**Product**
A lower-limb exoskeleton: a two-legged frame worn at the waist, thighs, shanks and feet. It senses the wearer's gait and the ground ahead of any drive being fitted, and accepts detachable drive modules at hip and knee.

**Who needs it**
- A gait-assessment service that builds its own equipment and runs walking sessions at clients' sites.
- Its own technicians fit, adjust and repair it with hand tools.

**Use and fit**
- Adults about 1.73 m tall, shoe size 270. Thigh and shank lengths each adjust over 50 mm, centred on 390 mm.
- Indoors and dry; floors, ramps and steps.
- At most 17 kg without modules, and 700 mm wide over a standing wearer, cables on the frame included.

**Movement, each leg**
- Hip: 95° forward, 20° back; 25° out, 15° in with the other leg aside; ±15° of twist while standing.
- Knee: straight to 95°. Ankle: ±15° pitch, ±8° roll.
- A mechanical stop at every joint.

**Sensing and power**
- Leg posture, pressure at four points under each foot, and fore-and-aft force at each thigh and shank up to 200 N.
- Readings on the frame and at a PC.
- 6 hours on its own battery at about 8 W.

**Loads and interfaces**
- Modules give up to 57 N m and bring their own 24 V.
- Module nose: 58 mm across, with four M5 screws and two 5 mm dowels on a 48 mm circle. Coupling: three claws, 28 mm outside, 13 mm inside, 6 mm high.
- Belt straps pull up to 300 N.
- A hand-held stop must cut the modules.

**Business**
- Two a year. A premium product: function comes before cost.
- The maker has a general workshop and suppliers for casting, moulding, printing, sheet metal, welding, machining, heat treatment, coating, textiles and electronics.

The designer's answer:

**What the brief asks of the structure**

The wearer moves every joint, so the frame needs little friction and no motors of its own. The hard load is a module's 57 N m. At the hip it must return through every joint up to the back; at the knee, the leg's cuffs and the foot take it. The hard geometry is twist: the leg turns about a hip centre inside the body, while the frame runs 122 mm outboard of it.

**Twisting about a hip that cannot be reached**

A single vertical pivot in the leg plane is simplest. At the brief's 15°, however, the leg plane must shift 122 × sin 15° = 32 mm fore and aft, and the cuff would drag by that much. A curved rail round the hip gives the right motion, but only for one hip position, and it is a special part.

I use a vertical pivot between two straight slides, one at 45° and one fore-and-aft. Each runs ±30 mm; a 20° twist uses 29 mm. Opposed coil springs centre each slide at about 0.5 N/mm. The slides are bought miniature profile rails, size 15 above and size 12 below, with two blocks each.

**Holding the leg out at the side**

The hip, thigh and shank of one leg, about 4 kg, hang 122 mm outboard of the abduction pivot: 4 × 9.81 × 0.122 = 4.8 N m on the belt, and the ankle and foot add a little. Counterweights at the same distance would add another 4 kg a side and break the mass limit. Three extension springs a side do the job instead. Upright, each pulls 31 N at a mean lever of 60 mm, together 5.5 N m. Their lower posts sit 15 mm below the pivot, and at 30° out the springs still give 3 N m; the wearer's leg lifts the rest.

**A hip and knee that accept a drive**

Each joint is a bar between two 6 mm plates. A 15 mm shaft, cross-pinned to the bar, runs in two flanged ball bearings 40 mm apart at the hip. A one-sided hinge with the same bearings side by side would have 7 mm between them, and nearly six times the bearing load from any sideways moment.

The shaft's outer end carries the three claws, and the outer plate carries the module's dowel and screw holes. A 5 mm dowel in arc slots ends the travel at 32 mm radius: 57 / 0.032 = 1.8 kN, or 0.9 kN on each plate.

**Where 57 N m goes**

- Lower slide: its blocks are 46.7 mm apart, so each sees 57 / 0.0467 = 1.2 kN against 3.92 kN static.
- Upper slide: with the leg twisted 20°, roll reaches 57 × cos 25° = 52 N m against 90 N m for two blocks.
- Twist and abduction pivots: 57 N m bends a 15 mm steel pin with an 8 mm hollow to about 190 MPa. Its 10.5 mm press seat peaks near 6 × 57,000 / (15 × 10.5²) = 207 MPa; its grip under reversal must be worked out. The two bushes, 9 mm between centres, see a mean 53 MPa against 250 MPa static.
- Back panel: 10 mm thick at its seats, 6 mm at its rims, with two ribs that make the spine 20 mm deep. With both hips at full torque I estimate 115 MPa and 1.6° of flex, still to be tested.

**Ankle, heel and floor**

A side link, a corner piece and a rear link lead round the heel to a roll pivot on the heel cuff, so both ankle pivots stay clear of the shoe. The leg stands outboard of the foot and would tip it. A sprung foot under the side link pushes on the floor with 46 N at rest and 100 N fully in. Full roll takes all 13 mm of its travel; the brief's 8° takes 11 mm.

**Measuring force at the cuffs**

Strain gauges on the links would mix cuff force with the leg's own weight. Each cuff instead rides on two short rails between two springs, and each spring presses a film sensor. At 65 N/mm and 1.8 mm of preload each film bears 117 N. The cuff reads to 2 × 117 = 234 N, where the slider has moved 1.8 mm and meets an anvil.

**Materials and making two a year**

Moulds and castings cannot repay themselves at this volume. Most load-carrying links are milled from 7075-T6; the hip bed, the thigh and shank channels and the smaller blocks are 6061-T6. Inside corners suit 6 and 8 mm cutters; pockets and windows take out weight.

Shafts and pivot pins are turned from 42CrMo4, the pins ground, and all nickel plated. Saddles and board trays are laser-cut and bent 5052. Cuff and belt shells are 5 mm ABS sheet, hot-formed to cones and cylinders, shapes a flat sheet can take. The battery case is printed in PETG. One pivot design serves abduction, twist, pitch and roll.

**Sensors, supply and stop**

Attitude sensors sit on the back, thighs and heels, encoders on the knees, and four films in each insole. Together they give posture and foot pressure, from which ground slope and height follow. Boards lie flat on the links' outer faces to keep the width down. The controllers, a display and the USB tether are at the back.

Two packs hold 2 × 11.1 × 2.6 = 58 Wh, or 7.2 h at 8 W. One contact of the hand-held stop opens the frame's supply; the other drops the contactor in each module's 24 V.

Cables run in nylon clips. They loop at hip and knee with enough length to pass round a module's nose at full flexion, and bow out at the thigh for its longest setting.

**Assembly and service**

Bearings, bushes, pivot pins and most dowels are pressed first; the cross dowels follow once their shafts are in. The belt mount goes on the panel, then each hip slider with its arm already on its pivot, then the slides, hips, knees and ankles, and last the cuffs and electrics. Each slide closes with a removable end, so its blocks go on from the rail's end. Two M6 bolts set each link length and each hip's width. Cuff pads pull off hook-and-loop tape, and the battery case lifts out by its peg once its bands are undone and its leads unplugged.

**Check against the brief**

- Wearer: size 270 shoes are fitted; the fit of belt and cuffs is to be tested.
- Link lengths: met, 360 to 420 mm each.
- Hip flexion: met, 110° forward and 25° back. Abduction: met, 30° out, and 20° in with the other leg aside.
- Twist: ±20° with the other leg 10° out. With the legs together the thigh cuffs all but touch, so ±15° is missed there. A question for the buyer: may the wearer stand with one leg 10° out for this, or should I work out a slimmer cuff between the thighs, with less padding?
- Knee: met, 110°. The arc slots in both knee plates end at straight. A stop 10° past it would lie beyond most knees and leave them to a module's own travel limit alone.
- Ankle: met, ±20° and ±10°.
- Stops at every joint: met.
- Width: met, about 600 mm at the widest hip setting, without the trailing PC tether and the hand-held switch.
- Mass: the budget is 13.4 kg, but the links add up to an estimated 15.1 kg without cables. Over my own budget; 1.9 kg is left below 17 kg for the cables, to be added up and weighed before that is met.
- Cuff force: met at nominal sizes only. With 1.5 mm of spring preload and slider travel the reading would end at 194 N, 3% short. Both are 1.8 mm, so it reads to 2 × 65 × 1.8 = 234 N, or 211 N if the springs come out 10% soft, then the stop carries the rest. With 0.2 mm less preload, soft springs would miss 200 N, so each must be measured and shimmed. A module at its peak can exceed that: 57 / 0.165 = 345 N at the thigh cuff from the hip, with the thigh at its shortest, and up to 57 / 0.105 = 543 N at the shank cuff from the knee if the foot takes none. Both are to be tested.
- Foot pressure and posture: sensors fitted; accuracy to be tested.
- Readings on the frame and at a PC: a display and a USB lead are fitted; the readout is to be tested.
- Run time: 7.2 h before losses. 6 h isn't shown until converter, cut-off and ageing losses are added up; they may take 17%.
- Module interface: met, with a 48 mm circle and claws of 28, 13 and 6 mm. 57 N m through the whole path: to be tested. The weak spots are panel flex and the upper rail's four M3 screws, which see about 52 / 0.0075 / 4 = 1.7 kN each in roll if they share evenly. Two alone would see 3.5 kN, over a class 8.8 M3's 2.9 kN proof load, so class 12.9 must be specified.
- Belt, 300 N: the anchor bar sees about 72 MPa against a yield of some 205 MPa. Its one rivet bears on the ABS at 300 / (4 × 5) = 15 MPa; creep there and the hook-and-loop hold are to be tested.
- Hand-held stop: wired as far as the module plugs. The contactors belong to the modules and aren't in the model; each module needs one before the cut can be tested.
- Indoor use: met. The frame is open and has no seals of its own. On ramps and steps, grip is to be tested, also that of the steel support tips.
- Hand tools: enough to fit and adjust. Pressed bearings, bushes and pins need a press, so repair on site needs spare subassemblies.
- Cost: not costed.

The model that follows doesn't have a slimmer thigh cuff; its shape waits for the buyer's answer.

design.py (build123d, millimetres) builds the pieces and their assembly, and ends with product, the parts list, where each made piece names the folder of its shop programs. Its other words: bodies: what moves as one, the first standing still; joins: how the copies of a body hold; joints: a tree, each at 0 in the pose drawn; stops: copies that meet at the end of a range; springs: their two ends; cables: drawn only; order: each copy with the way it comes from, and how far; show: about six seconds of the product at work; stands: false if it is held, hung or bolted down; yearly: how many are made in a year; spec: the ratings, loads, sizes and flows of such a product; drives: what moves each axis. Part 1 of 5:

FILE: design.py
"""Lower-limb exoskeleton with terrain sensing: the passive frame, with jaw couplings for its detachable hip and knee modules.

The wearer faces +y and his right leg stands at +x. Pieces are drawn for the right leg.
"""
import math
from collections import defaultdict
from contextlib import contextmanager
from functools import cache

from build123d import *


# ---------------------------------------------------------------- axes
HIP_X, HIP_Z = 90, 885  # the wearer's hip centre
THIGH, SHANK = 400, 380
LINK_LEAST, LINK_MOST = 360, 420  # both links adjust over this
KNEE_Z = HIP_Z - THIGH
ANKLE_Z = KNEE_Z - SHANK
LEG_X, FOOT_X = 212, 116
ROLL_Y, ROLL_Z = -86, 122  # the ankle's roll pivot, behind the heel
ABDUCTION, TWIST, FLEXION = (-20, 30), (-20, 20), (-25, 110)
KNEE, PITCH, ROLL = (0, 110), (-20, 20), (-10, 10)  # the knee stops at straight, so that no module can drive it past
THIGH_ROOM = 10  # of abduction; upright, the thigh cuffs all but touch

# ---------------------------------------------------------------- holes and standard parts
THREAD_PITCH = {3: 0.5, 4: 0.7, 5: 0.8, 6: 1.0, 8: 1.25}  # ISO 261 coarse
CLEAR = {3: 3.4, 4: 4.5, 5: 5.5, 6: 6.6}  # ISO 273 medium
CAP_HEAD = {3: 5.5, 4: 7, 5: 8.5, 6: 10}  # ISO 4762
BUTTON_HEAD = {3: 5.7, 4: 7.6}  # ISO 7380
SUNK_HEAD = 2.24  # ISO 10642, times the thread
LEAD_IN, REAM_STOCK = 0.4, 0.2
INSIDE_R, POCKET_R = 3.5, 4.5  # inside corners that a 6 mm and an 8 mm cutter finish
WASHER_T, LOCK_WASHER_T, SMALL_WASHER_T = 1.6, 1.6, 0.8  # ISO 7089 and DIN 7980, M6; ISO 7089, M4
LARGE_BEARING = dict(bore=15, outside=28, seat=27.98, width=7, flange=30.5, lip=1.5)  # F6902ZZ in an N7 seat
DOWEL_D, DOWEL_SEAT_D, STOP_SLOT_W = 5, 4.98, 5.2  # a hardened dowel in an arc slot ends a hinge's range
TWIST_STOP_R, STOP_PIN_L, STOP_PIN_IN, STOP_SLOT_DEPTH = 17, 14, 9, 4
DOWEL_SLIP_D, KEY_DOWEL_L = 5.02, 20  # dowels that locate a bolted joint and take its shear
# Miniature profile rails. top and gap: of the block above the rail's seat; holes and deep: the block's M3 threads
RAIL_15 = dict(length=145, wide=15, high=10, pitch=40, sink=4.5, top=16, gap=4, block=(42.1, 32), steel=26.7, holes=(20, 25), deep=4)  # MGN15C
RAIL_12 = dict(length=142, wide=12, high=8, pitch=25, sink=4.5, top=13, gap=3, block=(34.7, 27), steel=21.7, holes=(15, 20), deep=3.5)  # MGN12C
RAIL_9 = dict(length=45, wide=9, high=6.5, pitch=20, sink=3.5, top=10, gap=2, block=(39.9, 20), steel=29.9, holes=(16, 15), deep=3)  # MGN9H
RAIL_HOLE, RAIL_END, RAIL_PLAY, M3_COUNTERBORE = 3.5, 6, 0.04, 6
KEY_HOLE = 8  # in a pad, over a screw
RIVET_D, RIVET_HOLE, RIVET_HEAD, WIDE_RIVET_HEAD, RIVET_HEAD_H = 4, 4.2, 7, 11, 1.2
RIVET_CAP, RIVET_CAP_H = 9, 0.8  # closed and flat, on the shell's inside
STANDOFF_AF, STANDOFF_STUD = 5.5, 6

# ---------------------------------------------------------------- the pivot of abduction, twist, pitch and roll
LINK_T, HOUSING_T, HOUSING_WEB_T, HOUSING_BOSS_D, HUB_R = 12, 17, 13, 30, 18
BUSH = dict(bore=15, outside=17, length=9, flange=23, wall=1)  # ISO 3547 flanged, PTFE-lined, two in an H7 seat; they run dry and bear rocking
SHIM_D, SHIM_T, END_PLAY = 21, 0.5, 0.1  # DIN 988; the shim is picked from 0.4 to 0.8 for this play
PIVOT_GAP = SHIM_T + BUSH["wall"]
PIN_D, PIN_SEAT_D, PIN_HEAD_D, PIN_HEAD_H, PIN_THREAD_L = 14.97, 15.04, 18, 1.5, 10  # pressed into its link from behind, up to the head
PIN_SEAT_L, PIN_GRIP = LINK_T - PIN_HEAD_H, PIVOT_GAP + HOUSING_T + BUSH["wall"] + END_PLAY
PIN_HOLLOW_D, PIN_HOLLOW_L = 8, 12
CAP_T, CAP_RECESS_D, CAP_RECESS = 4, 26, 5.5  # the cap seats on the pin's end, so its screw does not load the bushes; set with thread-locker

# ---------------------------------------------------------------- back panel, by x and height
PANEL_Y, PANEL_T, PANEL_RIM_T = -153, 10, 6  # the seats of the sliders and the belt mount, and the thickness there; its rear is flat
PANEL_HALF, PANEL_FOOT, PANEL_TOP = 68, 862, 1155
SPRING_BAR_X, SPRING_BAR_Z, SPRING_BAR_H, SPRING_LEG_W, SPRING_LEG_Z = 162, 1050, 20, 10, 1018
WING_TOP_X = -108
LUG_X, LUG_Z = -88, (899, 913)  # for the battery base; between this lug and the spring bar the panel is open, for the left hip's end stop
PANEL_WINDOWS = [(15, 52, 1072, 1135), (-38, -15, 1072, 1135)]
PANEL_LIGHTENING = [(19, 53, 910, 1045), (-50, -19, 947, 985), (-50, -19, 995, 1045)]
PANEL_POCKETS, PANEL_SKIN = [(-82, -42, 1046, 1146), (-104, -42, 1093, 1131), (-33, -19, 910, 943), (19, 53, 1049, 1068)], 2  # in its front
LEDGE_W, LEDGE_H, LEDGE_FIT = 4, 2, 0.2  # ledges guide the sliders and the belt mount
SPINE_W, SPINE_H, SPINE_TOP, SPINE_RIB_W, SPINE_POCKET_Z = 30, 10, 1066, 5, (914, 1044)  # two ribs lead both hips' torque up to the belt mount
RIB_HOLES_Z, RIB_PITCH, RIB_HOLES, SIDE_HOLES_X = 1068, 10, 8, -52  # any rib hole takes the dowel or a screw, so the belt moves in steps
TOP_SCREWS_X = (-96, -20, 56)
SLIDER_BOLTS_X, SLIDER_TRAVEL, SLIDER_W, SLIDER_L, SLIDER_FLOOR, SLIDER_RECESS_W = (30, 50), (-6, 10), 30, 80, 7, 13
SLIDER_LUGS, SLIDER_LUG_H, HORN_TIP = (26, 38), 9, 8  # from and to, inward of the pivot; the arm's two horns meet these lugs and end the abduction
BALANCE_X, ARM_POSTS_X, ARM_POST_Z = (134, 145, 156), (49, 60, 71), -15  # the lower posts lie below the pivot, so the springs lift the leg all through its range
BALANCE_SPRING = dict(wire=1.2, outer=9.5, active_coils=82, free_length=114)  # inside the hooks; three give 5.5 N m upright and 3 N m at full abduction
BALANCE_Y, ARM_POST_IN = -174, 9  # the springs hang behind the panel, clear of the hip slides
POST_D, POST_SEAT_D, POST_NECK_D, POST_NECK_W, POST_END = 6, 5, 4, 2, 3

# ---------------------------------------------------------------- hip slides; heights are above the hip centre
TWIST_Y, SLIDE_ANGLE = -42, 45
TWIST_PIN = (44, 18)  # along the first slide and toward the wearer: the channel lies outboard of the pivot, and clears his flank at full abduction
STROKE = 30  # each way; the full twist about the wearer's hip takes 29
FIRST_L, FIRST_W, FIRST_T, FIRST_STEP, FIRST_STEP_X, FIRST_EAR_R, FIRST_BLOCKS_X = 86, 35, 26, 9, 20, 14, RAIL_15["block"][0] / 2  # the carriages
SECOND_L, SECOND_W, SECOND_HUB_R, SECOND_HUB_T, SECOND_BLOCK_GAP = 83, 32, 22, 8, 12  # the pivot's screw goes in between the two blocks
SECOND_T, SECOND_BLOCKS_X = CAP_RECESS + HOUSING_T, (RAIL_12["block"][0] + SECOND_BLOCK_GAP) / 2
FIRST_SCREW_SINK, SECOND_SCREW_SINK = 4.5, 9.5
SHOULDER_L, SHOULDER_H = 68, 2.5  # both blocks of a carriage are pressed against one milled shoulder as their screws are tightened
FIRST_END, SECOND_END = FIRST_L / 2 + STROKE, SECOND_L / 2 + STROKE
CENTRING_SPRING, CENTRING_L = dict(wire=0.8, outer=10.8, active_coils=17, free_length=90), 57
SPRING_BORE, FIRST_SPRING_Z, SECOND_SPRING_Z = 11.5, 19, 11  # above each carriage's underside
GUIDE_D, GUIDE_SEAT_D, GUIDE_L, GUIDE_OUT = 8, 7.97, 20, 14  # a dowel in each end wall holds the spring's outer end
CHANNEL_W, CHANNEL_H, CHANNEL_WALL, CHANNEL_WEB, CHANNEL_FOOT, CHANNEL_TAIL, CHANNEL_CHAMFER = 42, 29, 3, 5, 5, 87, 12
FLANGE, FLANGE_T = [(-87, 10), (-106, 10), (-112, 16), (-90, 38), (-73, 21)], 14  # the channel's tail and this flange stand on the arm's head
TAIL_SCREWS, FLANGE_SCREWS = [(-79, -8.5), (-78, 16)], [(-90.5, 30), (-103, 17.5)]  # set with thread-locker
FOOT_DOWELS, FOOT_DOWEL_IN = [(-79, 8), (-97, 24)], 8
BLOCK_L, BLOCK_T, BLOCK_SCREW_Y, BLOCK_CHAMFER = 26, 8, 11, 8
BED_Z, BED_T, BED_NOSE_X, BED_NOSE_T, BED_WALL_T, BED_WALL_H = 31, 9, 65, 4.5, 6, 31  # the nose is thinner, to clear the raised thigh bar
BED_SCREWS_X, BED_DOWELS_X, END_STOP_SCREW_Y = (-52, 0, 60), (-25, 50), 11
SECOND_Z = BED_Z + RAIL_12["top"]
FIRST_Z = SECOND_Z + SECOND_T + PIVOT_GAP
CHANNEL_Z = FIRST_Z + FIRST_T + RAIL_15["top"]
ARM_Y = PANEL_Y + HOUSING_T + PIVOT_GAP
ARM_TOP, ARM_HEAD_Z, ARM_HEAD_T, ARM_HUB_R = CHANNEL_Z - CHANNEL_H - CHANNEL_FOOT, 63, 31, 23
ARM_HEAD_X, ARM_SIDE_X, ARM_TOE = (13, 60), 46, (77, -7)
ARM_TOE_T, ARM_TOE_BACK = 10, ARM_HEAD_T - LINK_T  # the toe is cranked to the rear, so the inner hip plate passes it with both slides at their stops

# ---------------------------------------------------------------- hip and knee; y and z from the joint's axis
PLATE_T, HIP_GAP, KNEE_GAP = 6, 36, 24
HIP_PLATE = [(-108, 56), (-108, 14), (-62, -42), (18, -42), (30, -24), (30, 56)]
HIP_POCKETS, HIP_POCKET_DEPTH = [[(-96, 17), (-71, -14), (-39, -14), (-39, 17)], [(-102, 52), (-102, 35), (-40, 35), (-40, 52)], [(-29, 52), (-29, 33), (-10, 33), (-10, 52)]], 4
HIP_VENT, HIP_VENT_ANGLE, HIP_VENT_SIZE = (6, 44), 25, (24, 6)
HIP_SPACER_AT, HIP_SPACER_D, HIP_SPACER_THREAD, HIP_CLIP_AT = (-56, -29), 14, 12, (-34, 44)
KNEE_PLATE_R, KNEE_PLATE_TOP, KNEE_PLATE_NECK, KNEE_PLATE_SHOULDER = 30, 110, 80, (35, 20)
KNEE_SCREWS = [(y, z) for y in (-10, 4) for z in (55, 97)]
KNEE_DOWELS, KNEE_CLIP_AT = [(-3, 49), (-3, 103)], (-9, 70)
HIP_STOP_L, KNEE_STOP_L, CROSS_PIN_L, HIP_DOWEL_L, KNEE_DOWEL_L = 45, 30, 30, 45, 35
STOP_R, STOP_LUG_R, HIP_STOP_TURN, KNEE_STOP_TURN = 32, 6.5, 205, 140  # the stop dowel lies in a lug of the bar, so many degrees up from the front
MODULE_R, MODULE_THREAD = 24, 5  # a module's nose, 58 across, seats on the outer plate with four M5 and two dowels on this circle
BAR_W, BAR_HUB_R, BAR_BOSS_R, BAR_RING_D, BAR_RING_H, BAR_END_PLAY = 24, 17, 11, 18, 0.5, 0.1
SHAFT_D, JAW_D, JAW_BASE, JAW_H, JAW_BORE, JAW_COUNT, JAW_ANGLE, JAW_GAP = 14.99, 28, 4, 6, 13, 3, 54, 0.5
HIP_SHAFT_HOLLOW = (10, 16)  # in its inner end, which carries no torque
ENCODER_BORE, ENCODER_T, ENCODER_W, ENCODER_L, ENCODER_EARS, ENCODER_EAR_T, ENCODER_HUB_D = 8, 10, 29, 37, 23, 2, 13  # AMT203

# ---------------------------------------------------------------- thigh and shank, by height above the floor
THIGH_BAR_END, THIGH_BOLTS = 647, (662, 687)
THIGH_CHANNEL_FOOT, THIGH_POCKET_FOOT, THIGH_CHANNEL_TOP = 527, 603, 745
THIGH_LIGHTENING, THIGH_LIGHTENING_D = (552, 570), 16  # between the knee plates
SLIDE_FIT = 0.1
THIGH_SENSOR_Z, THIGH_IMU_Z, THIGH_SLAVE_Z, THIGH_AMP_Z = 680, 582, 712, 648
TRAY_L, TRAY_W, TRAY_H, TRAY_T, TRAY_R, TRAY_CORNER, TRAY_Z = 138, 60, 16, 1.5, 1.5, 4, 686
TRAY_WINDOWS = {THIGH_SLAVE_Z: (36, 40), THIGH_AMP_Z: (36, 22)}  # under the two boards
THIGH_CLIP_Z, THIGH_CLIP_Y, SHANK_CLIPS_Z = 812, 6, (448, 354)  # the last clips before each slave board
SHANK_BAR_END, SHANK_BOLTS = 238, (250, 272)
SHANK_CHANNEL_FOOT, SHANK_CHANNEL_TOP, SHANK_CHANNEL_W, SHANK_CHANNEL_LIP = 185, 325, 32, 8
SHANK_SENSOR_Z, SHANK_SLAVE_Z, ANKLE_AMP_Z = 380, 410, 154

# ---------------------------------------------------------------- ankle and foot
ANKLE_W, ANKLE_SHOULDER, ANKLE_TOP, ANKLE_SCREWS, ANKLE_BAND_Z = 2 * HUB_R, 181, 215, (193, 208), 164
PITCH_STOP_L, PITCH_STOP_TOP = 11, 32  # a block on the housing's inner face, whose two slopes meet the side link's upper edge
ANKLE_POCKET, ANKLE_POCKET_DEPTH = (-12, 12, 35, 68), 9  # above that block
ANKLE_X = LEG_X + LINK_T / 2 - HOUSING_WEB_T - PIVOT_GAP  # the side link's outer face
ANKLE_LINK_H, SIDE_LINK_Y, SIDE_LINK_SLOT = 32, (ROLL_Y, 28), (-35, 26, 14)
REAR_LINK_Y, REAR_LINK_L, REAR_LINK_CRANK = ROLL_Y - PIVOT_GAP - (HOUSING_T + HOUSING_WEB_T) / 2, 82, (24, 54)
CORNER_LEGS, CORNER_T, CORNER_COUNTERBORE, CORNER_CLIP_Y, CORNER_DOWEL_OUT = (33, 52), 10, 5.5, 34, 9
CORNER_SCREWS = {"side": [(23.5, 9), (44.5, -9)], "rear": [(11.5, 0), (26.5, 0)]}  # along each leg from the inside corner, and up
CORNER_DOWELS = {"side": [(along, -z) for along, z in CORNER_SCREWS["side"]], "rear": [(19, -10), (19, 10)]}
SUPPORT_W, SUPPORT_L, SUPPORT_FOOT_Z, SUPPORT_SCREW_Y, SUPPORT_BORE = 15, 34, 30, 12.5, 12
SUPPORT_IN, SUPPORT_COUNTERBORE = 6.5, 4.5  # from the side link's outer face and from its upper edge
SUPPORT_TRAVEL = (-4, 13)  # the full roll of the ankle pushes it in by 12
SUPPORT_BUSH = dict(bore=8, outside=10, seat=9.97, length=12)
SUPPORT_SPRING, SUPPORT_SPRING_L = dict(wire=1.5, outer=11.5, active_coils=12, free_length=50), 39
PLUNGER_D, PLUNGER_HEAD_D, PLUNGER_HEAD_H, PLUNGER_THREAD, PLUNGER_THREAD_L, PLUNGER_RELIEF = 7.97, 11.8, 4, 5, 9, (3.8, 2)  # the tip is set with thread-locker
SUPPORT_TOP_Z = ANKLE_Z - ANKLE_LINK_H / 2
TIP_D, TIP_H, TIP_FLAT = 16, SUPPORT_FOOT_Z - SUPPORT_TRAVEL[1], 6
PLUNGER_L = SUPPORT_TOP_Z - SUPPORT_SPRING_L - TIP_H
POST_W, POST_FOOT, POST_TOP, POST_BLOCK_FOOT, POST_BLOCK_T, POST_SCREWS = 28, 26, 165, 72, 16, (36, 50)
POST_POCKETS, POST_POCKET = (88, 151), (16, 12, 5)
POST_HOLLOWS, POST_HOLLOW_W, POST_HOLLOW_DEPTH = [(76, 100), (144, 159)], 18, 18  # in its front
HEEL_PAD_T, HEEL_W, HEEL_FRONT, HEEL_FLOOR, HEEL_WALL = 3, 92, 4, 5, 5
HEEL_SIDE_Y, HEEL_SIDE_TOP, HEEL_RIM_T, HEEL_RIM_TOP = (-66, -4), 34, 10, 24
HEEL_BACK_W, HEEL_BACK_TOP, HEEL_SCREW_X, HEEL_SCREW_Z, HEEL_COUNTERBORE, HEEL_POCKET_Z = 46, 58, 32, 14, 5.5, 16
HEEL_SLOTS, HEEL_SLOT_PITCH, HEEL_SLOT, HEEL_SLOT_Y = 3, 24, (62, 20), -36  # lighten the floor and its pad
HEEL_RIM_NECK = (44, 3)  # between its two screws the rim is thinned to this
SHELF_T, SHELF_X, SHELF_W, SHELF_SCREW_X, SHELF_IMU_X = 3, (-16, 58), 28, 10, 40
SOLE_Z, SOLE_T, ARCH_Y, ARCH_H, TOE_IN = HEEL_PAD_T + HEEL_FLOOR, 22, (HEEL_FRONT + 4, 78), 9, 8
SOLE = (-73, 214, 40, 52)  # back, front, and half widths at heel and ball
UPPER = [(30, -72, 210, 39, 50), (44, -73, 207, 39, 50), (56, -72, 188, 39, 47), (66, -71, 140, 39, 44), (78, -70, 92, 38, 41), (92, -68, 60, 36, 37), (106, -68, 42, 35, 35), (118, -70, 34, 35, 35)]
APRON_ROW, APRON_BACK, SEAM_W, SEAM_OUT = UPPER[2], 70, 2, 1  # the raised seam round the toe
TREAD_Y, TREAD_W, TREAD_H = range(96, 201, 26), 6, 6
FLEX_SLOT, FLEX_SLOT_X = (68, 12), -3  # in the sole pad, under the tread's grooves
UPPER_WALL, INSOLE_T, INSOLE_INSET, SOLE_PAD_Y = 3, 1, 6, 84
LINER_T, LINER_NOTCH_AT, LINER_NOTCH = 2, (32, 8), (48, 16)
INSOLE_SENSORS = [(0, -42, 90), (-22, 128, -80), (22, 112, -100), (-8, 176, -75)]  # heel, medial, lateral, toe: x, y, and where the tail points
FILM_T, LARGE_FILM, SMALL_FILM = 0.2, (32, 41, 7), (14, 18.4, 6)  # FlexiForce A401 and A301: outside, tail's reach and width
INSTEP_AT, INSTEP_TILT, INSTEP_W, INSTEP_LEG, INSTEP_RISE = (-14, 24), 42, 22, 70, 99
STRAP_BUSH_D, STRAP_BUSH_L, STRAP_BUSH_FLANGE, STRAP_BUSH_T = 8, 2.1, 16, 1.5  # the screw clamps this bush, and the strap turns on it

# ---------------------------------------------------------------- cuff force sensor: x fore and aft, y up, z toward the cuff
SENSOR_L, SENSOR_W, SENSOR_FLOOR, SENSOR_SCREW_Y, SENSOR_EARS = 46, 50, 6, 35, (20, 82)
SENSOR_TRAVEL, SENSOR_AXIS_Z, SENSOR_RAIL_Y, SENSOR_WEB = 1.8, 13.5, 18, 4
SENSOR_DATUM_W, SENSOR_DATUM_H, SENSOR_WINDOW = 3, 1.5, (24, 18)  # each rail is pressed against a rib; the two are milled in one set-up
SENSOR_PLATE_W, SENSOR_PLATE_T, SENSOR_LUG, SENSOR_SCREW_SINK = 59, 6, (16, 14.5, 9), 2.5
SENSOR_T = SENSOR_FLOOR + RAIL_9["top"] + SENSOR_PLATE_T
# Each film bears 117 N at rest; 234 N on the cuff takes one to 234 N and the other to none, and the slider then meets the anvil
SENSOR_SPRING, SENSOR_SPRING_L, SENSOR_SPRING_BORE = dict(wire=2, outer=10.5, active_coils=4, free_length=17.8), 16, 11
ANVIL_W, ANVIL_H, ANVIL_T, ANVIL_SCREW_Y = 24, 21, 5, 7.5  # its two screws draw up the preload, square to the film
PUCK_D, PUCK_TIP_D, PUCK_TIP_L, PUCK_SPIGOT_D, PUCK_SPIGOT_L = 10, 8, 1.8, 6.2, 3
PUCK_L = SENSOR_L / 2 - FILM_T - SENSOR_WEB / 2 - SENSOR_SPRING_L
SADDLE_H, SADDLE_T, SADDLE_BEND_R, SADDLE_TURN, SADDLE_TIP, SADDLE_CORNER = 60, 3, 3, 40, 7, 5  # its wings touch the shell so many degrees round
SADDLE_FIT, SADDLE_KEY_HOLE = 0.1, 11  # the fit takes up the formed shell's error
SADDLE_SCREWS = [(x, y) for x in (-13, 13) for y in (-SENSOR_RAIL_Y, SENSOR_RAIL_Y)]
SADDLE_RIVETS = [(way * SADDLE_TURN, z) for way in (-1, 1) for z in (-21, 0, 21)]

# ---------------------------------------------------------------- cuffs and belt
# A form is (radius, taper). A place on it is (degrees forward from its middle line, height along that line); rows are (degrees, lower edge, upper edge).
SHELL_T, PAD_T, BACK_PAD_T, STRAP_T, SHELL_CORNER, PAD_CORNER = 5, 6, 10, 2, 20, 14
TAPE_W, TAPE_T = 20, 1  # hook-and-loop tape under each row of rivets
HOLLOW_SEAT = 0.2  # a flat head stands this far off a shell's hollow side
SHANK_FORM, WAIST_FORM = (65, 3.5), (170, 0)
THIGH_FORM = (92, 3.5, 108, 52, 58)  # oval, as the thighs meet: after 108 degrees each way a radius of 52 turns through 58 degrees, and a flat arc closes it
THIGH_SHELL = [(-108, -68, 80), (-78, -72, 80), (0, -62, 84), (63, -76, 80), (92, -74, 80)]
THIGH_PAD = [(-124, -76, 86), (-78, -79, 85), (0, -70, 88), (72, -94, 85), (150, -88, 86), (226, -76, 88)]
THIGH_STRAPS, THIGH_STRAP_W = (52, -42), 38
THIGH_RIVETS = {"rear": (-86, (68, 38, 8, -18, -36, -54)), "front": (52, (30, 0))}  # each row: degrees, and heights
SHANK_SHELL = [(-136, -84, 48), (-80, -90, 52), (0, -86, 66), (70, -90, 56), (108, -86, 50)]
SHANK_PAD = [(-160, -96, 54), (-80, -104, 60), (0, -94, 72), (70, -104, 64), (135, -100, 54)]
SHANK_STRAPS, SHANK_STRAP_W = (26, -62), 25
SHANK_RIVETS = {"rear": (-70, (22, -52)), "front": (55, (36, -14, -42, -68))}
# Degrees of a strap's loop, of the end of its fold-back, and of its riveted end, which is folded double and stitched
THIGH_TURNS, SHANK_TURNS = dict(loop=69, fold=190, hem=244, rivets=260, end=268), dict(loop=80, fold=180, hem=218, rivets=233, end=252)
LOOP, LOOP_WINDOW, LOOP_NOSE_R = dict(reach=22, bar=3, rail=3.5, corner=0.5), 6, 7
ANCHOR = dict(reach=33, bar=7.5, rail=5.5, corner=2)  # its bar bears the belt's 300 N inside the strap's eye
EYE_D, EYE_BORE = 7.2, 3.2
WAIST_Z, WAIST_Y, WAIST_TURN, WAIST_STRAP_W = 1077, 112, 45, 50
WAIST_SIDE_X = WAIST_FORM[0] - WAIST_Y  # centre of the belt's side arc
WAIST_SIDE_FORM = (WAIST_FORM[0] - WAIST_SIDE_X * math.sqrt(2), 0)
FRONT_SHELL = [(-WAIST_TURN, -46, 46), (-24, -52, 52), (0, -54, 64), (24, -52, 52), (WAIST_TURN, -46, 46)]
FRONT_PAD = [(-WAIST_TURN, -50, 54), (-24, -57, 60), (0, -60, 72), (24, -57, 60), (WAIST_TURN, -50, 54)]
BACK_SHELL = [(-WAIST_TURN, -34, 36), (0, -50, 44), (WAIST_TURN, -34, 36)]
BACK_PAD = [(-WAIST_TURN, -37, 42), (0, -55, 50), (WAIST_TURN, -37, 42)]
SIDE_PAD, SIDE_PAD_T = [(-44, -26, 32), (44, -26, 32)], 8
FRONT_RIVETS = (0, (40, 30, -32))
FRONT_VENTS, VENT_D = [(0, 6), (0, -12)] + [(turn, z) for turn in (-12, 12) for z in (-32, 30)], 4
ANCHOR_TURN, BACK_RIVET_TURN, BACK_HEM_TURN = 26, 30, 10
MOUNT_Z, MOUNT_W, MOUNT_H, MOUNT_FLANGE, MOUNT_STEM_W, MOUNT_WINDOW = 1088, 60, 50, 8, 24, (13, 18, 14)
MOUNT_SHELL_SCREWS = [(turn, MOUNT_Z - WAIST_Z + z) for turn in (-8, 8) for z in (-17, 17)]
MOUNT_SCREWS, MOUNT_SENSOR_X = [k * RIB_PITCH for k in (-2, -1, 1, 2)], 26.5  # one dowel between them sets the height, and the ledges keep it upright
BACKING, BACKING_T, BACKING_CORNER = [(turn, MOUNT_Z - WAIST_Z - MOUNT_H / 2, MOUNT_Z - WAIST_Z + MOUNT_H / 2) for turn in (-12, 12)], 2, 6  # spreads the clamp on the shell

# ---------------------------------------------------------------- electrics
BOARD_T, BOARD_HOLE, BOARD_CORNER = 1.6, 3.2, 2
LOW_STANDOFF, STACK_STANDOFF, HIGH_STANDOFF = 10, 12, 20
STACK_X, STACK_Z, STACK_HOLE_X, STACK_HOLE_Z = 10, 1020, 48, 30
CARRIER_Z, CARRIER_SIZE, POWER_Z, POWER_SIZE = 996, (122, 120), 901, (122, 54)
STACK_HOLES = [(x * STACK_HOLE_X, z * STACK_HOLE_Z) for x in (-1, 1) for z in (-1, 1)]
CARRIER_HOLES = [(x, z + STACK_Z - CARRIER_Z) for x, z in STACK_HOLES] + [(x * STACK_HOLE_X, -54) for x in (-1, 1)]
POWER_HOLES = [(x * STACK_HOLE_X, z * 22) for x in (-1, 1) for z in (-1, 1)]
SLAVE_SIZE, AMP_SIZE, LEG_BOARD_HOLES = (56, 52), (56, 26), [(-24, 0), (24, 0)]  # x runs up the leg
CARRIER_PLUGS = {"5 V in": (-7, -52), "pack sense": (7.5, -52), "monitor": (-30, -32), "master": (0, -32), "attitude": (32, -32),
                 **{f"{leg} {name}": (way * x, -52) for leg, way in (("left", -1), ("right", 1)) for name, x in (("supply", 19), ("bus", 27.5), ("modules", 38))}}
POWER_PLUGS = {"pack 1": (-52, 8), "pack 2": (-52, -8), "charge 1": (-16, -20), "charge 2": (14, -20), "bench": (-34, -20), "stop": (33, -20), "regulator": (34, 20), "pack sense": (0, 21)}
SLAVE_PLUGS = {"supply": (23, -22), "bus": (14, -22), "attitude": (-2, -22), "link": (-20, -22), "cuff": (17, -15.5), "encoder": (0, -15.5), "insole": (-17, -15.5)}
AMP_PLUGS = {"out": (18, -9), "films": (-18, -9)}
PLUG_H, SLEEVE_BACK, XH_PITCH, VH_PITCH = 7, 6, 2.5, 3.96  # a bundle's sleeve ends so far short of its plug
EDGE_SOCKET = (32, 9, 5)  # a side-entry socket at a board's edge, which is plugged with the stack built
MASTER_SIZE, DISPLAY_SIZE, BEZEL_SIZE, SCREEN_SIZE, BEZEL_T = (119, 66), (104, 80), (104, 53), (86, 48), 5  # STM32F429 Discovery
IMU_SIZE, IMU_HOLES = (32, 26, 11), [(0, -9), (0, 9)]
BACK_IMU_SIZE, BACK_IMU_HOLES = (36, 24, 11), [(-13, 0), (13, 0)]  # 3DM-GX4-25
REGULATOR_AT, REGULATOR_SIZE, REGULATOR_EARS, REGULATOR_EAR_T, REGULATOR_FINS = (-90, 1112), (46, 40, 26), 25, 2, 7
CASE_AT, CASE_SIZE, CASE_WALL, CASE_BANDS_Z, BAND_W, BAND_T = (-91, 966), (62, 172, 41), 2, (934, 1013), 16, 1
PACK_SIZE, PACK_Z, CASE_NOTCH = (24, 116, 34), 974, 12
PACK_ROOM, PACK_PAD = 5, (48, 12, 6)  # foam strips hold the packs off every wall, and give as these vary and swell
PEG_Z, PEG_D, PEG_L, PEG_HEAD_D, PEG_SLOT_W, PEG_HOLE, PEG_LIFT = 1045, 5, 6.6, 9, 5.5, 10, 12  # the case hangs by this headed peg in a slot of its base
CASE_BASE_H, CASE_BASE_T, CASE_BASE_LIP = 11, 2, 6  # the base closes the case, and stands it off the panel so that the left hip's end stop passes in front of it
CASE_BASE_FEET, CASE_BASE_SCREWS = [(-112, -68, *LUG_Z), (-114, -80, 1038, 1052)], [(-76, 906), (-107, 1046)]  # the screws lie beyond the ends of the packs
CHARGE_PLUGS, SUPPLY_PLUG = [(10, -196, 716), (60, -196, 722)], (-60, -196, 728)
XT60, XT60_PITCH, T_PLUG = (16, 8, 22), 7.2, (14, 8, 16)  # the bench supply has a T-plug, so that it fits no charge lead
MODULE_PLUG_AT, MODULE_PLUG = (194, -60, 566), (16, 10, 22)  # it hangs a little high, clear of the folded shank
COUPLER_AT, COUPLER = {"right": (206, -166, 853), "left": (-190, -166, 890)}, (12, 9, 20)
PACK_COUPLER_AT, ANKLE_COUPLER_AT = (-93, -222, 1026), (266, -66, 296)
USB_AT, USB_GRIP, USB_SHELL = (440, 60, 4), (30, 16, 8), (12, 12, 4.5)  # USB-A
SWITCH_AT, SWITCH_SIZE, SWITCH_BUTTON, SWITCH_TRAVEL = (284, 125, 830), (30, 24, 44), (14, 6), 2
CLIP_D, CLIP_T, CLIP_W, CLIP_REACH = {"Harness clip": 8, "Cable clip": 6, "Lead clip": 4}, 1.2, 10, 11
BUNDLE_CLIP_AT, TETHER_CLIP_AT = (SPRING_BAR_X - SPRING_LEG_W / 2, 1025), (92, SPRING_BAR_Z)

X, Y, Z = Vector(1, 0, 0), Vector(0, 1, 0), Vector(0, 0, 1)
UP, DOWN = (Align.CENTER, Align.CENTER, Align.MIN), (Align.CENTER, Align.CENTER, Align.MAX)
TWIST_AT = Vector(LEG_X, TWIST_Y, HIP_Z)
SLIDE_WAY = X.rotate(Axis.Z, SLIDE_ANGLE)
FIRST_SLIDE = Location(TWIST_AT + Z * CHANNEL_Z, (0, 0, SLIDE_ANGLE)) * Pos(-Vector(TWIST_PIN))
SECOND_SLIDE = Location(TWIST_AT + Z * BED_Z, (0, 0, 90))
ARM_AT = Vector(HIP_X, ARM_Y, HIP_Z)
TWIST_STOP = Vector(TWIST_PIN) - Y * TWIST_STOP_R
FOOT_Z = ARM_TOP - CHANNEL_Z
BLOCK_SCREWS = [Vector(FIRST_END + BLOCK_T / 2, way * BLOCK_SCREW_Y, CHANNEL_WEB) for way in (-1, 1)]
FIRST_GUIDE_Z, SECOND_GUIDE_Z = FIRST_Z + FIRST_SPRING_Z - CHANNEL_Z, RAIL_12["top"] + SECOND_SPRING_Z
HIP_SCREWS, HIP_DOWELS = ([(TWIST_Y + x, BED_Z - BED_T / 2) for x in row] for row in (BED_SCREWS_X, BED_DOWELS_X))
PANEL_STANDOFFS = [(STACK_X + x, CARRIER_Z + z) for x, z in CARRIER_HOLES] + [(STACK_X + x, POWER_Z + z) for x, z in POWER_HOLES]
PANEL_CLIPS = [TETHER_CLIP_AT] + [(way * BUNDLE_CLIP_AT[0], BUNDLE_CLIP_AT[1]) for way in (-1, 1)]
BALANCE_L = SPRING_BAR_Z - HIP_Z - ARM_POST_Z + POST_NECK_D  # the hooks go round the far side of each neck
PANEL_POST, ARM_POST = (PANEL_RIM_T, PANEL_Y - PANEL_T - BALANCE_Y), (ARM_POST_IN, ARM_Y - ARM_TOE_BACK - BALANCE_Y)  # length of the seat, and how far out the neck lies


# ================================================================ features that many pieces share
def mouths(points, way):
    """Places on a face, from which holes run along way."""
    return Locations(*[Plane(Vector(p), z_dir=-way) for p in points])


def drilled(points, way, d, depth):
    with mouths(points, way):
        Cylinder(d / 2, depth, align=DOWN, mode=Mode.SUBTRACT)


def sunk(points, way, d, wide):
    """A 90 degree cone from wide down to d."""
    with mouths(points, way):
        Cone(d / 2, wide / 2, (wide - d) / 2, align=DOWN, mode=Mode.SUBTRACT)


def tapped(points, way, m, depth, blind=False):
    drilled(points, way, m, depth)
    if blind:
        drilled(points, way, round(m - THREAD_PITCH[m], 1), depth + 2 * THREAD_PITCH[m])


def reamed(points, way, d, depth, blind=False):
    """A reamed or bored seat with a lead-in at each open end."""
    drilled(points, way, d, depth)
    sunk(points, way, d, d + 2 * LEAD_IN)
    if blind:
        drilled(points, way, round(d - REAM_STOCK, 1), depth + 1)
    else:
        sunk([Vector(p) + way * depth for p in points], -way, d, d + 2 * LEAD_IN)


def pin_seat(point, way):
    """The press seat of a pivot pin, from the face on which the housing turns, and a recess for its head behind."""
    reamed([point], way, BUSH["bore"], PIN_SEAT_L)
    drilled([Vector(point) + way * PIN_SEAT_L], way, PIN_HEAD_D + 1, PIN_HEAD_H)


def bush_seat(point, way):
    """The seat of a pivot's two bushes, chamfered at each end to clear the bend of the flange."""
    drilled([point], way, BUSH["outside"], HOUSING_T)
    for mouth, into in ((point, way), (Vector(point) + way * HOUSING_T, -way)):
        sunk([mouth], into, BUSH["outside"], BUSH["outside"] + 2 * BUSH["wall"])


def rail_holes(rail, y=0, z=0):
    count = int((rail["length"] - 2 * RAIL_END) // rail["pitch"]) + 1
    return [Vector((k - (count - 1) / 2) * rail["pitch"], y, z) for k in range(count)]


def block_holes(rail, middles, z=0):
    """The screws of blocks whose middles lie at (x, y)."""
    along, across = rail["holes"]
    return [Vector(x + a * along / 2, y + b * across / 2, z) for x, y in middles for a in (-1, 1) for b in (-1, 1)]


def stop_slot(plane, radius, middle, span, depth):
    """The arc slot in which a stop dowel runs through span, about the direction middle; it is cut along the plane's normal."""
    play = math.degrees((STOP_SLOT_W - DOWEL_D) / 2 / radius)
    with BuildSketch(plane) as slot:
        with BuildLine(mode=Mode.PRIVATE) as path:
            CenterArc((0, 0), radius, middle + span[0] + play, span[1] - span[0] - 2 * play)
        SlotArc(path.edge(), STOP_SLOT_W)
    extrude(slot.sketch, amount=depth, dir=plane.z_dir, mode=Mode.SUBTRACT)


def between(x0, x1, y0, y1, radius=0, mode=Mode.ADD):
    """A rectangle by its edges."""
    with Locations(((x0 + x1) / 2, (y0 + y1) / 2)):
        if radius:
            RectangleRounded(x1 - x0, y1 - y0, radius, mode=mode)
        else:
            Rectangle(x1 - x0, y1 - y0, mode=mode)


def bolt_slot(bolts, travel):
    """Middle and length of a slot whose ends meet two M6 bolts at the ends of travel."""
    low, high = min(bolts) + travel[0], max(bolts) + travel[1]
    return (low + high) / 2, high - low + 6


def tangent_point(radius, point, side):
    """Where a line from point touches a circle about the origin."""
    turn = math.atan2(point[1], point[0]) + side * math.acos(radius / math.hypot(*point))
    return radius * math.cos(turn), radius * math.sin(turn)


def mirrored(part):
    with BuildPart() as other:
        add(mirror(part, Plane.YZ, mode=Mode.PRIVATE))
    return other.part


def coil(spring, length):
    with BuildPart() as tube:
        Cylinder(spring["outer"] / 2, length, align=UP)
        Cylinder(spring["outer"] / 2 - spring["wire"], length, align=UP, mode=Mode.SUBTRACT)
    return tube.part


# ================================================================ back unit
def make_back_panel():
    """Drawn flat: x across, y the height above the floor, z toward the rear."""
    bar_low, bar_high, leg_x = SPRING_BAR_Z - SPRING_BAR_H / 2, SPRING_BAR_Z + SPRING_BAR_H / 2, SPRING_BAR_X - SPRING_LEG_W
    spine, track, groove = SPINE_W / 2, (SLIDER_W + LEDGE_FIT) / 2, (MOUNT_STEM_W + LEDGE_FIT) / 2
    rear, skin, rim = Plane.XY.offset(PANEL_T), Plane.XY.offset(PANEL_T - PANEL_SKIN), PANEL_T - PANEL_RIM_T
    with BuildPart() as panel:
        with BuildSketch(rear) as outline:
            between(-PANEL_HALF, PANEL_HALF, PANEL_FOOT, PANEL_TOP)
            between(-SPRING_BAR_X, SPRING_BAR_X, bar_low, bar_high)
            between(leg_x, SPRING_BAR_X, SPRING_LEG_Z, bar_high)
            between(-SPRING_BAR_X, -leg_x, SPRING_LEG_Z, bar_high)
            between(LUG_X, 0, *LUG_Z)
            between(WING_TOP_X, 0, bar_high, PANEL_TOP)
            fillet(outline.vertices(), 4)
            for window in PANEL_WINDOWS + PANEL_LIGHTENING:
                between(*window, POCKET_R, Mode.SUBTRACT)
        extrude(amount=-PANEL_RIM_T)
        with BuildSketch(rear) as seats:
            between(-PANEL_HALF, PANEL_HALF, HIP_Z - SLIDER_W / 2 - LEDGE_W, HIP_Z + SLIDER_W / 2 + LEDGE_W)
            between(-spine, spine, HIP_Z, PANEL_TOP)
            fillet(seats.vertices().filter_by(lambda v: abs(v.X) < SPINE_W and v.Y < SPINE_TOP), POCKET_R)
        extrude(amount=-PANEL_T - LEDGE_H)
        with BuildSketch():
            between(-spine, spine, HIP_Z, SPINE_TOP)
        extrude(amount=-SPINE_H)
        with BuildSketch():
            between(-PANEL_HALF, PANEL_HALF, HIP_Z - track, HIP_Z + track)
            between(-groove, groove, MOUNT_Z - MOUNT_H / 2 - POCKET_R, PANEL_TOP + SPINE_W, POCKET_R)
        extrude(amount=-SPINE_H, mode=Mode.SUBTRACT)
        with BuildSketch(skin):
            for pocket in PANEL_POCKETS + [(SPINE_RIB_W - spine, spine - SPINE_RIB_W, *SPINE_POCKET_Z)]:
                between(*pocket, POCKET_R)
        extrude(amount=-PANEL_T - SPINE_H, mode=Mode.SUBTRACT)
        reamed([(0, RIB_HOLES_Z + k * RIB_PITCH, 0) for k in range(RIB_HOLES)], Z, DOWEL_SLIP_D, PANEL_T)
        drilled([(SIDE_HOLES_X, RIB_HOLES_Z + k * RIB_PITCH, 0) for k in range(RIB_HOLES)], Z, CLEAR[3], PANEL_T)
        tapped([(way * x, HIP_Z, 0) for way in (-1, 1) for x in SLIDER_BOLTS_X], Z, 6, PANEL_T)
        tapped([(x, z, 0) for x, z in PANEL_STANDOFFS] + [(REGULATOR_AT[0], REGULATOR_AT[1] + way * REGULATOR_EARS, 0) for way in (-1, 1)], Z, 3, PANEL_T)
        reamed([(way * x, SPRING_BAR_Z, rim) for way in (-1, 1) for x in BALANCE_X], Z, DOWEL_SEAT_D, PANEL_RIM_T)
        tapped([(x, z, 0) for x, z in PANEL_CLIPS + CASE_BASE_SCREWS], Z, 4, PANEL_T)
        tapped([(x, PANEL_TOP, PANEL_T - PANEL_RIM_T / 2) for x in TOP_SCREWS_X], -Y, 3, 7, blind=True)
    return panel.part


def make_belt_mount():
    """Its origin is on the back shell's middle line, level with the belt; x points to the rear."""
    reach, low, (radius, _) = -PANEL_Y - WAIST_Y, MOUNT_Z - WAIST_Z, WAIST_FORM
    with BuildPart() as mount:
        with BuildSketch(Plane.XY.offset(low)) as plan:
            between(-reach, MOUNT_FLANGE, -MOUNT_W / 2, MOUNT_W / 2)
            between(0, reach, -MOUNT_STEM_W / 2, MOUNT_STEM_W / 2)
            with Locations((-radius, 0)):
                Circle(radius, mode=Mode.SUBTRACT)
            fillet(plan.vertices().filter_by(lambda v: abs(v.X - MOUNT_FLANGE) < 1 and abs(v.Y) < MOUNT_W / 2 - 1), 6.5)
            fillet(plan.vertices().filter_by(lambda v: v.X > reach - 1 or abs(v.Y) > MOUNT_W / 2 - 1), 2)
            with Locations((MOUNT_WINDOW[0], 0)):
                SlotOverall(*MOUNT_WINDOW[1:], mode=Mode.SUBTRACT)
        extrude(amount=MOUNT_H / 2, both=True)
        tapped([(reach, 0, low + z) for z in MOUNT_SCREWS], -X, 4, 11, blind=True)
        reamed([(reach, 0, low)], -X, DOWEL_SEAT_D, KEY_DOWEL_L - PANEL_T + 0.5, blind=True)
        tapped([(MOUNT_SENSOR_X, -MOUNT_STEM_W / 2, low + z) for z, _ in BACK_IMU_HOLES], Y, 3, 7, blind=True)
        for turn, z in MOUNT_SHELL_SCREWS:
            place = on_form(WAIST_FORM, turn, z, -1)
            tapped([place.origin], place.z_dir, 4, MOUNT_FLANGE + 5)
    return mount.part


def make_battery_base():
    """Its feet stand on the panel, at z = 0; the bands pass between them."""
    (wide, high, _), (x, z), foot = CASE_SIZE, CASE_AT, CASE_BASE_H - CASE_BASE_T
    screws = [(u - x, v - z, CASE_BASE_H) for u, v in CASE_BASE_SCREWS]
    with BuildPart() as base:
        with BuildSketch(Plane.XY.offset(foot)):
            between(-wide / 2, wide / 2, LUG_Z[0] - z, high / 2, 2)
        extrude(amount=CASE_BASE_T)
        with BuildSketch():
            for left, right, low, top in CASE_BASE_FEET:
                between(left - x, right - x, low - z, top - z, 2)
        extrude(amount=foot)
        for width, under, depth in ((PEG_SLOT_W, PEG_D / 2, CASE_BASE_H), (PEG_HOLE, PEG_HOLE / 2, CASE_BASE_H - CASE_BASE_LIP)):  # for the peg's neck, and for its head
            with BuildSketch():
                with Locations((0, PEG_Z - z - under)):
                    SlotOverall(2 * PEG_LIFT, width, rotation=90, align=(Align.MIN, Align.CENTER))
            extrude(amount=depth, mode=Mode.SUBTRACT)
        drilled(screws, -Z, CLEAR[4], CASE_BASE_H)
        sunk(screws, -Z, CLEAR[4], 4 * SUNK_HEAD)
    return base.part

def make_battery_case():
    """Open toward its base, at z = 0."""
    wide, high, deep = CASE_SIZE
    pack_y, bay, flare = PACK_Z - CASE_AT[1], PACK_SIZE[1] + 2 * PACK_ROOM, (PEG_HEAD_D - PEG_D) / 2
    with BuildPart() as case:
        with BuildSketch():
            RectangleRounded(wide, high, 2)
        extrude(amount=deep)
        Box(wide - 2 * CASE_WALL, high - 2 * CASE_WALL, deep - CASE_WALL, align=UP, mode=Mode.SUBTRACT)
        with Locations(*[(0, pack_y + way * (bay + CASE_WALL) / 2, 0) for way in (-1, 1)]):  # end walls of the bay
            Box(wide, CASE_WALL, deep, align=UP)
        with Locations((0, PEG_Z - CASE_AT[1], 0)):
            Box(PEG_D + 3, PEG_D + 6, deep, align=UP)
            Cylinder(PEG_D / 2, PEG_L, align=DOWN)
        with Locations((0, PEG_Z - CASE_AT[1], -PEG_L)):
            Cone(PEG_HEAD_D / 2, PEG_D / 2, flare, align=DOWN)
            with Locations((0, 0, -flare)):
                Cylinder(PEG_HEAD_D / 2, flare, align=DOWN)
        chamfer(case.edges().group_by(Axis.Z)[0], 0.8)
        with BuildSketch(Plane.XZ.offset(-pack_y)):  # ways out for the leads
            with Locations(*[(way * PACK_SIZE[0] / 2, 0) for way in (-1, 1)]):
                SlotOverall(PACK_SIZE[2] + CASE_NOTCH, CASE_NOTCH, rotation=90)
        extrude(amount=-high, mode=Mode.SUBTRACT)
    return case.part


def make_hip_slider():
    """Carries the abduction bushes; it clamps between the panel's ledges, at y = 0, anywhere along its slot."""
    middle, length = bolt_slot([x - HIP_X for x in SLIDER_BOLTS_X], (-SLIDER_TRAVEL[1], -SLIDER_TRAVEL[0]))
    front, (near, far) = Plane.XZ.offset(-HOUSING_T), SLIDER_LUGS
    with BuildPart() as slider:
        with BuildSketch(front) as outline:
            Circle(HUB_R)
            between(-SLIDER_L, 0, -SLIDER_W / 2, SLIDER_W / 2)
            fillet(outline.vertices().filter_by(lambda v: v.X < 0 and abs(v.Y) > 1), 6.5)
            with Locations((middle, 0)):
                SlotOverall(length, CLEAR[6], mode=Mode.SUBTRACT)
        extrude(amount=HOUSING_T)
        with BuildSketch(front):
            between(-SLIDER_L, -far, -SLIDER_W, SLIDER_W)
        extrude(amount=HOUSING_T - LINK_T, mode=Mode.SUBTRACT)
        with BuildSketch(front):
            between(-far, -near, -SLIDER_W / 2, SLIDER_W / 2)
        extrude(amount=-SLIDER_LUG_H)
        with BuildSketch(Plane.XZ.offset(-SLIDER_FLOOR)):
            with Locations((middle, 0)):
                SlotOverall(length - 6 + SLIDER_RECESS_W, SLIDER_RECESS_W)
        extrude(amount=-HOUSING_T - SLIDER_LUG_H, mode=Mode.SUBTRACT)
        bush_seat((0, 0, 0), Y)
    return slider.part


def on_arm(points):
    """Where places of the channel's foot lie on the arm's head."""
    return [(FIRST_SLIDE * Pos(*p, FOOT_Z)).position - ARM_AT for p in points]


def horn(angle):
    """Root, tip and back of the horn that lies on the slider's edge at this abduction."""
    edge, back = (math.copysign(SLIDER_W / 2 + out, angle) for out in (0, HORN_TIP))
    return [Vector(p).rotate(Axis.Z, -angle) for p in ((-math.sqrt(HUB_R**2 - edge**2), edge), (-SLIDER_LUGS[1], edge), (-SLIDER_LUGS[1], back))]


def make_right_abduction_arm():
    """Its head reaches to the rear, over the slider, and so does the toe that carries the spring posts."""
    (left, right), (toe_x, toe_z), (lower, upper) = ARM_HEAD_X, ARM_TOE, map(horn, ABDUCTION)
    with BuildPart() as arm:
        with BuildSketch(Plane.XZ) as outline:
            with BuildLine():
                Polyline(*lower, (ARM_HUB_R, -ARM_HUB_R), (toe_x, -ARM_HUB_R), (toe_x, toe_z), (ARM_SIDE_X, toe_z), (ARM_SIDE_X, ARM_HEAD_Z), (right, ARM_HEAD_Z), (right, ARM_TOP), (left, ARM_TOP), (left, ARM_HEAD_Z - 8), *upper[::-1])
                ThreePointArc(upper[0], (-HUB_R, 0), lower[0])
            make_face()
            fillet(outline.vertices().filter_by(lambda v: v.X > -HUB_R / 2 and (v.Y < ARM_HEAD_Z - 1 or abs(v.X - ARM_SIDE_X) < 1)), 6.5)
            with Locations((ARM_SIDE_X - 16, 20)):
                SlotOverall(44, 14, rotation=90, mode=Mode.SUBTRACT)
        extrude(amount=-LINK_T)
        with BuildSketch(Plane.XZ.offset(-LINK_T)):
            between(left, right, ARM_HEAD_Z, ARM_TOP)
        extrude(amount=ARM_HEAD_T)
        with BuildSketch(Plane.XZ):
            between(ARM_SIDE_X - LINK_T, 2 * toe_x, -ARM_HUB_R, 0, POCKET_R)
            add(outline.sketch_local, mode=Mode.INTERSECT)
        extrude(amount=ARM_TOE_BACK)
        with BuildSketch(Plane.XZ.offset(-LINK_T)):
            between(ARM_SIDE_X - LINK_T, 2 * toe_x, -2 * ARM_HUB_R, 0)
            between(0, ARM_SIDE_X, -ARM_HUB_R, ARM_HEAD_Z, POCKET_R, Mode.SUBTRACT)
        extrude(amount=ARM_HEAD_T - ARM_TOE_T, mode=Mode.SUBTRACT)
        pin_seat((0, 0, 0), Y)
        post_seats = [(x, -ARM_TOE_BACK, ARM_POST_Z) for x in ARM_POSTS_X]
        drilled(post_seats, Y, DOWEL_SEAT_D, ARM_TOE_T)
        sunk(post_seats, Y, DOWEL_SEAT_D, DOWEL_SEAT_D + 2 * LEAD_IN)
        for screw in on_arm(TAIL_SCREWS + FLANGE_SCREWS):
            tapped([screw], -Z, 5, ARM_TOP - ARM_HEAD_Z, blind=screw.Y > 0)
        reamed(on_arm(FOOT_DOWELS), -Z, DOWEL_SEAT_D, FOOT_DOWEL_IN, blind=True)
    return arm.part


def make_left_abduction_arm():
    return mirrored(make_right_abduction_arm())


def hook_post(seat, neck):
    """Pressed in up to its shoulder, at z = 0; a spring's hook lies in its neck."""
    with BuildPart() as pin:
        Cylinder(POST_D / 2, neck + POST_END, align=UP)
        Cylinder(POST_SEAT_D / 2, seat, align=DOWN)
        chamfer(pin.edges().group_by(Axis.Z)[0] + pin.edges().group_by(Axis.Z)[-1], 0.5)
        with Locations((0, 0, neck)):
            Cylinder(POST_D, POST_NECK_W, mode=Mode.SUBTRACT)
            Cylinder(POST_NECK_D / 2, POST_NECK_W)
    return pin.part


def make_spring_post():
    return hook_post(*PANEL_POST)


def make_arm_post():
    return hook_post(*ARM_POST)


def make_balance_spring():
    return coil(BALANCE_SPRING, BALANCE_L)


def make_pivot_cap():
    with BuildPart() as cap:
        Cylinder(BUSH["flange"] / 2, CAP_T, align=UP)
        chamfer(cap.edges().group_by(Axis.Z)[-1], 0.5)
        drilled([(0, 0, CAP_T)], -Z, CLEAR[5], CAP_T)
        sunk([(0, 0, CAP_T)], -Z, CLEAR[5], 5 * SUNK_HEAD)
    return cap.part


def make_pivot_pin():
    """z = 0 is the face of the link that it is pressed into."""
    with BuildPart() as pin:
        Cylinder(PIN_D / 2, PIN_GRIP, align=UP)
        chamfer(pin.edges().group_by(Axis.Z)[-1], 0.5)
        Cylinder(PIN_SEAT_D / 2, PIN_SEAT_L, align=DOWN)
        with Locations((0, 0, -PIN_SEAT_L)):
            Cylinder(PIN_HEAD_D / 2, PIN_HEAD_H, align=DOWN)
        tapped([(0, 0, PIN_GRIP)], -Z, 5, PIN_THREAD_L, blind=True)
        drilled([(0, 0, -LINK_T)], Z, PIN_HOLLOW_D, PIN_HOLLOW_L)
    return pin.part


# ================================================================ hip slides: x runs along the rail
def pair(x):
    return [(-x, 0), (x, 0)]


def make_slide_channel():
    """The right one. The rail hangs under its web, from z = 0."""
    inside, outside, mouth = CHANNEL_W / 2 - CHANNEL_WALL, CHANNEL_W / 2, FIRST_END + BLOCK_T
    with BuildPart() as channel:
        with BuildSketch() as plan:
            between(-CHANNEL_TAIL, mouth, -outside, outside)
            chamfer(plan.vertices().group_by(Axis.X)[0].sort_by(Axis.Y)[0], CHANNEL_CHAMFER)
            chamfer(plan.vertices().group_by(Axis.X)[-1], BLOCK_CHAMFER)
        extrude(amount=CHANNEL_WEB)
        with BuildSketch() as walls:
            add(plan.sketch_local)
            between(-FIRST_END, 2 * mouth, -inside, inside, POCKET_R, Mode.SUBTRACT)
            between(mouth - BLOCK_L, 2 * mouth, -CHANNEL_W, CHANNEL_W, mode=Mode.SUBTRACT)
        extrude(amount=-CHANNEL_H)
        with BuildSketch(Plane.XY.offset(FOOT_Z)) as foot:
            add(walls.sketch_local)
            between(POCKET_R - FIRST_END, 2 * mouth, -CHANNEL_W, CHANNEL_W, mode=Mode.SUBTRACT)
            Polygon(*FLANGE[::-1], align=None)
            fillet([foot.vertices().sort_by_distance(corner)[0] for corner in FLANGE], POCKET_R)
        extrude(amount=FLANGE_T)
        drilled([(*p, FOOT_Z) for p in TAIL_SCREWS + FLANGE_SCREWS], Z, CLEAR[5], CHANNEL_WEB - FOOT_Z)
        reamed([(*p, FOOT_Z) for p in FOOT_DOWELS], Z, DOWEL_SLIP_D, STOP_PIN_L - FOOT_DOWEL_IN + 0.5, blind=True)
        drilled(BLOCK_SCREWS, -Z, CLEAR[4], CHANNEL_WEB)
        tapped(rail_holes(RAIL_15), Z, 3, CHANNEL_WEB)
        guide_seat((-CHANNEL_TAIL, 0, FIRST_GUIDE_Z), X, CHANNEL_TAIL - FIRST_END)
    return channel.part


def make_left_slide_channel():
    return mirrored(make_slide_channel())


def guide_seat(point, way, depth):
    """For a spring's guide, which is pressed in from outside."""
    drilled([point], way, GUIDE_SEAT_D, depth)
    sunk([point], way, GUIDE_SEAT_D, GUIDE_SEAT_D + 2 * LEAD_IN)


def make_end_block():
    """Closes the channel; its cheeks carry on the channel's walls."""
    inside, mouth = CHANNEL_W / 2 - CHANNEL_WALL, FIRST_END + BLOCK_T
    with BuildPart() as block:
        with BuildSketch() as plan:
            between(mouth - BLOCK_L + SLIDE_FIT, mouth, -CHANNEL_W / 2, CHANNEL_W / 2)
            chamfer(plan.vertices().group_by(Axis.X)[-1], BLOCK_CHAMFER)
            between(0, FIRST_END, -inside, inside, POCKET_R, Mode.SUBTRACT)
        extrude(amount=-CHANNEL_H)
        tapped([(p.X, p.Y, 0) for p in BLOCK_SCREWS], -Z, 4, 9, blind=True)
        guide_seat((mouth, 0, FIRST_GUIDE_Z), -X, BLOCK_T)
    return block.part


def first_block_seats():
    """Where the heads of the block screws bear, in the stepped underside."""
    return [p + Z * (FIRST_SCREW_SINK + FIRST_STEP * (p.X < FIRST_STEP_X)) for p in block_holes(RAIL_15, pair(FIRST_BLOCKS_X))]


def make_first_carriage():
    """The right one. Its underside lies on z = 0, and it hangs from two blocks; the twist pin is pressed down through its ear, which passes under the channel's wall."""
    floor, half, (pin_x, pin_y) = FIRST_END - CENTRING_L, FIRST_W / 2, TWIST_PIN
    with BuildPart() as carriage:
        with BuildSketch():
            RectangleRounded(FIRST_L, FIRST_W, 5)
        extrude(amount=FIRST_T)
        with BuildSketch() as ear:
            touch = Vector(TWIST_PIN) + Vector(tangent_point(FIRST_EAR_R, (FIRST_L / 2 - pin_x, -half - pin_y), 1))
            Polygon((0, -half), (FIRST_L / 2, -half), touch, (pin_x, half), (0, half), align=None)
            with Locations(TWIST_PIN):
                Circle(FIRST_EAR_R)
            fillet([ear.vertices().sort_by_distance(corner)[0] for corner in ((pin_x - FIRST_EAR_R, half), (FIRST_L / 2, -half))], 6.5)
        extrude(amount=LINK_T)
        with BuildSketch():
            between(-FIRST_L, FIRST_STEP_X, -FIRST_W, FIRST_W)
        extrude(amount=FIRST_STEP, mode=Mode.SUBTRACT)
        with BuildSketch(Plane.XY.offset(FIRST_T)):
            between(-SHOULDER_L / 2, SHOULDER_L / 2, -half, -RAIL_15["block"][1] / 2)
        extrude(amount=SHOULDER_H)
        drilled([(pin_x, pin_y, LINK_T)], Z, PIN_HEAD_D + 2, FIRST_T)
        pin_seat((pin_x, pin_y, 0), Z)
        reamed([TWIST_STOP], Z, DOWEL_SEAT_D, STOP_PIN_IN, blind=True)
        drilled(first_block_seats(), Z, CLEAR[3], FIRST_T)
        drilled(first_block_seats(), -Z, M3_COUNTERBORE, FIRST_SCREW_SINK)
        for way in (-1, 1):
            drilled([(way * floor, 0, FIRST_SPRING_Z)], way * X, SPRING_BORE, FIRST_L / 2)
        sunk([(-FIRST_L / 2, 0, FIRST_SPRING_Z)], X, SPRING_BORE, SPRING_BORE + 2 * LEAD_IN)
    return carriage.part


def make_left_first_carriage():
    return mirrored(make_first_carriage())
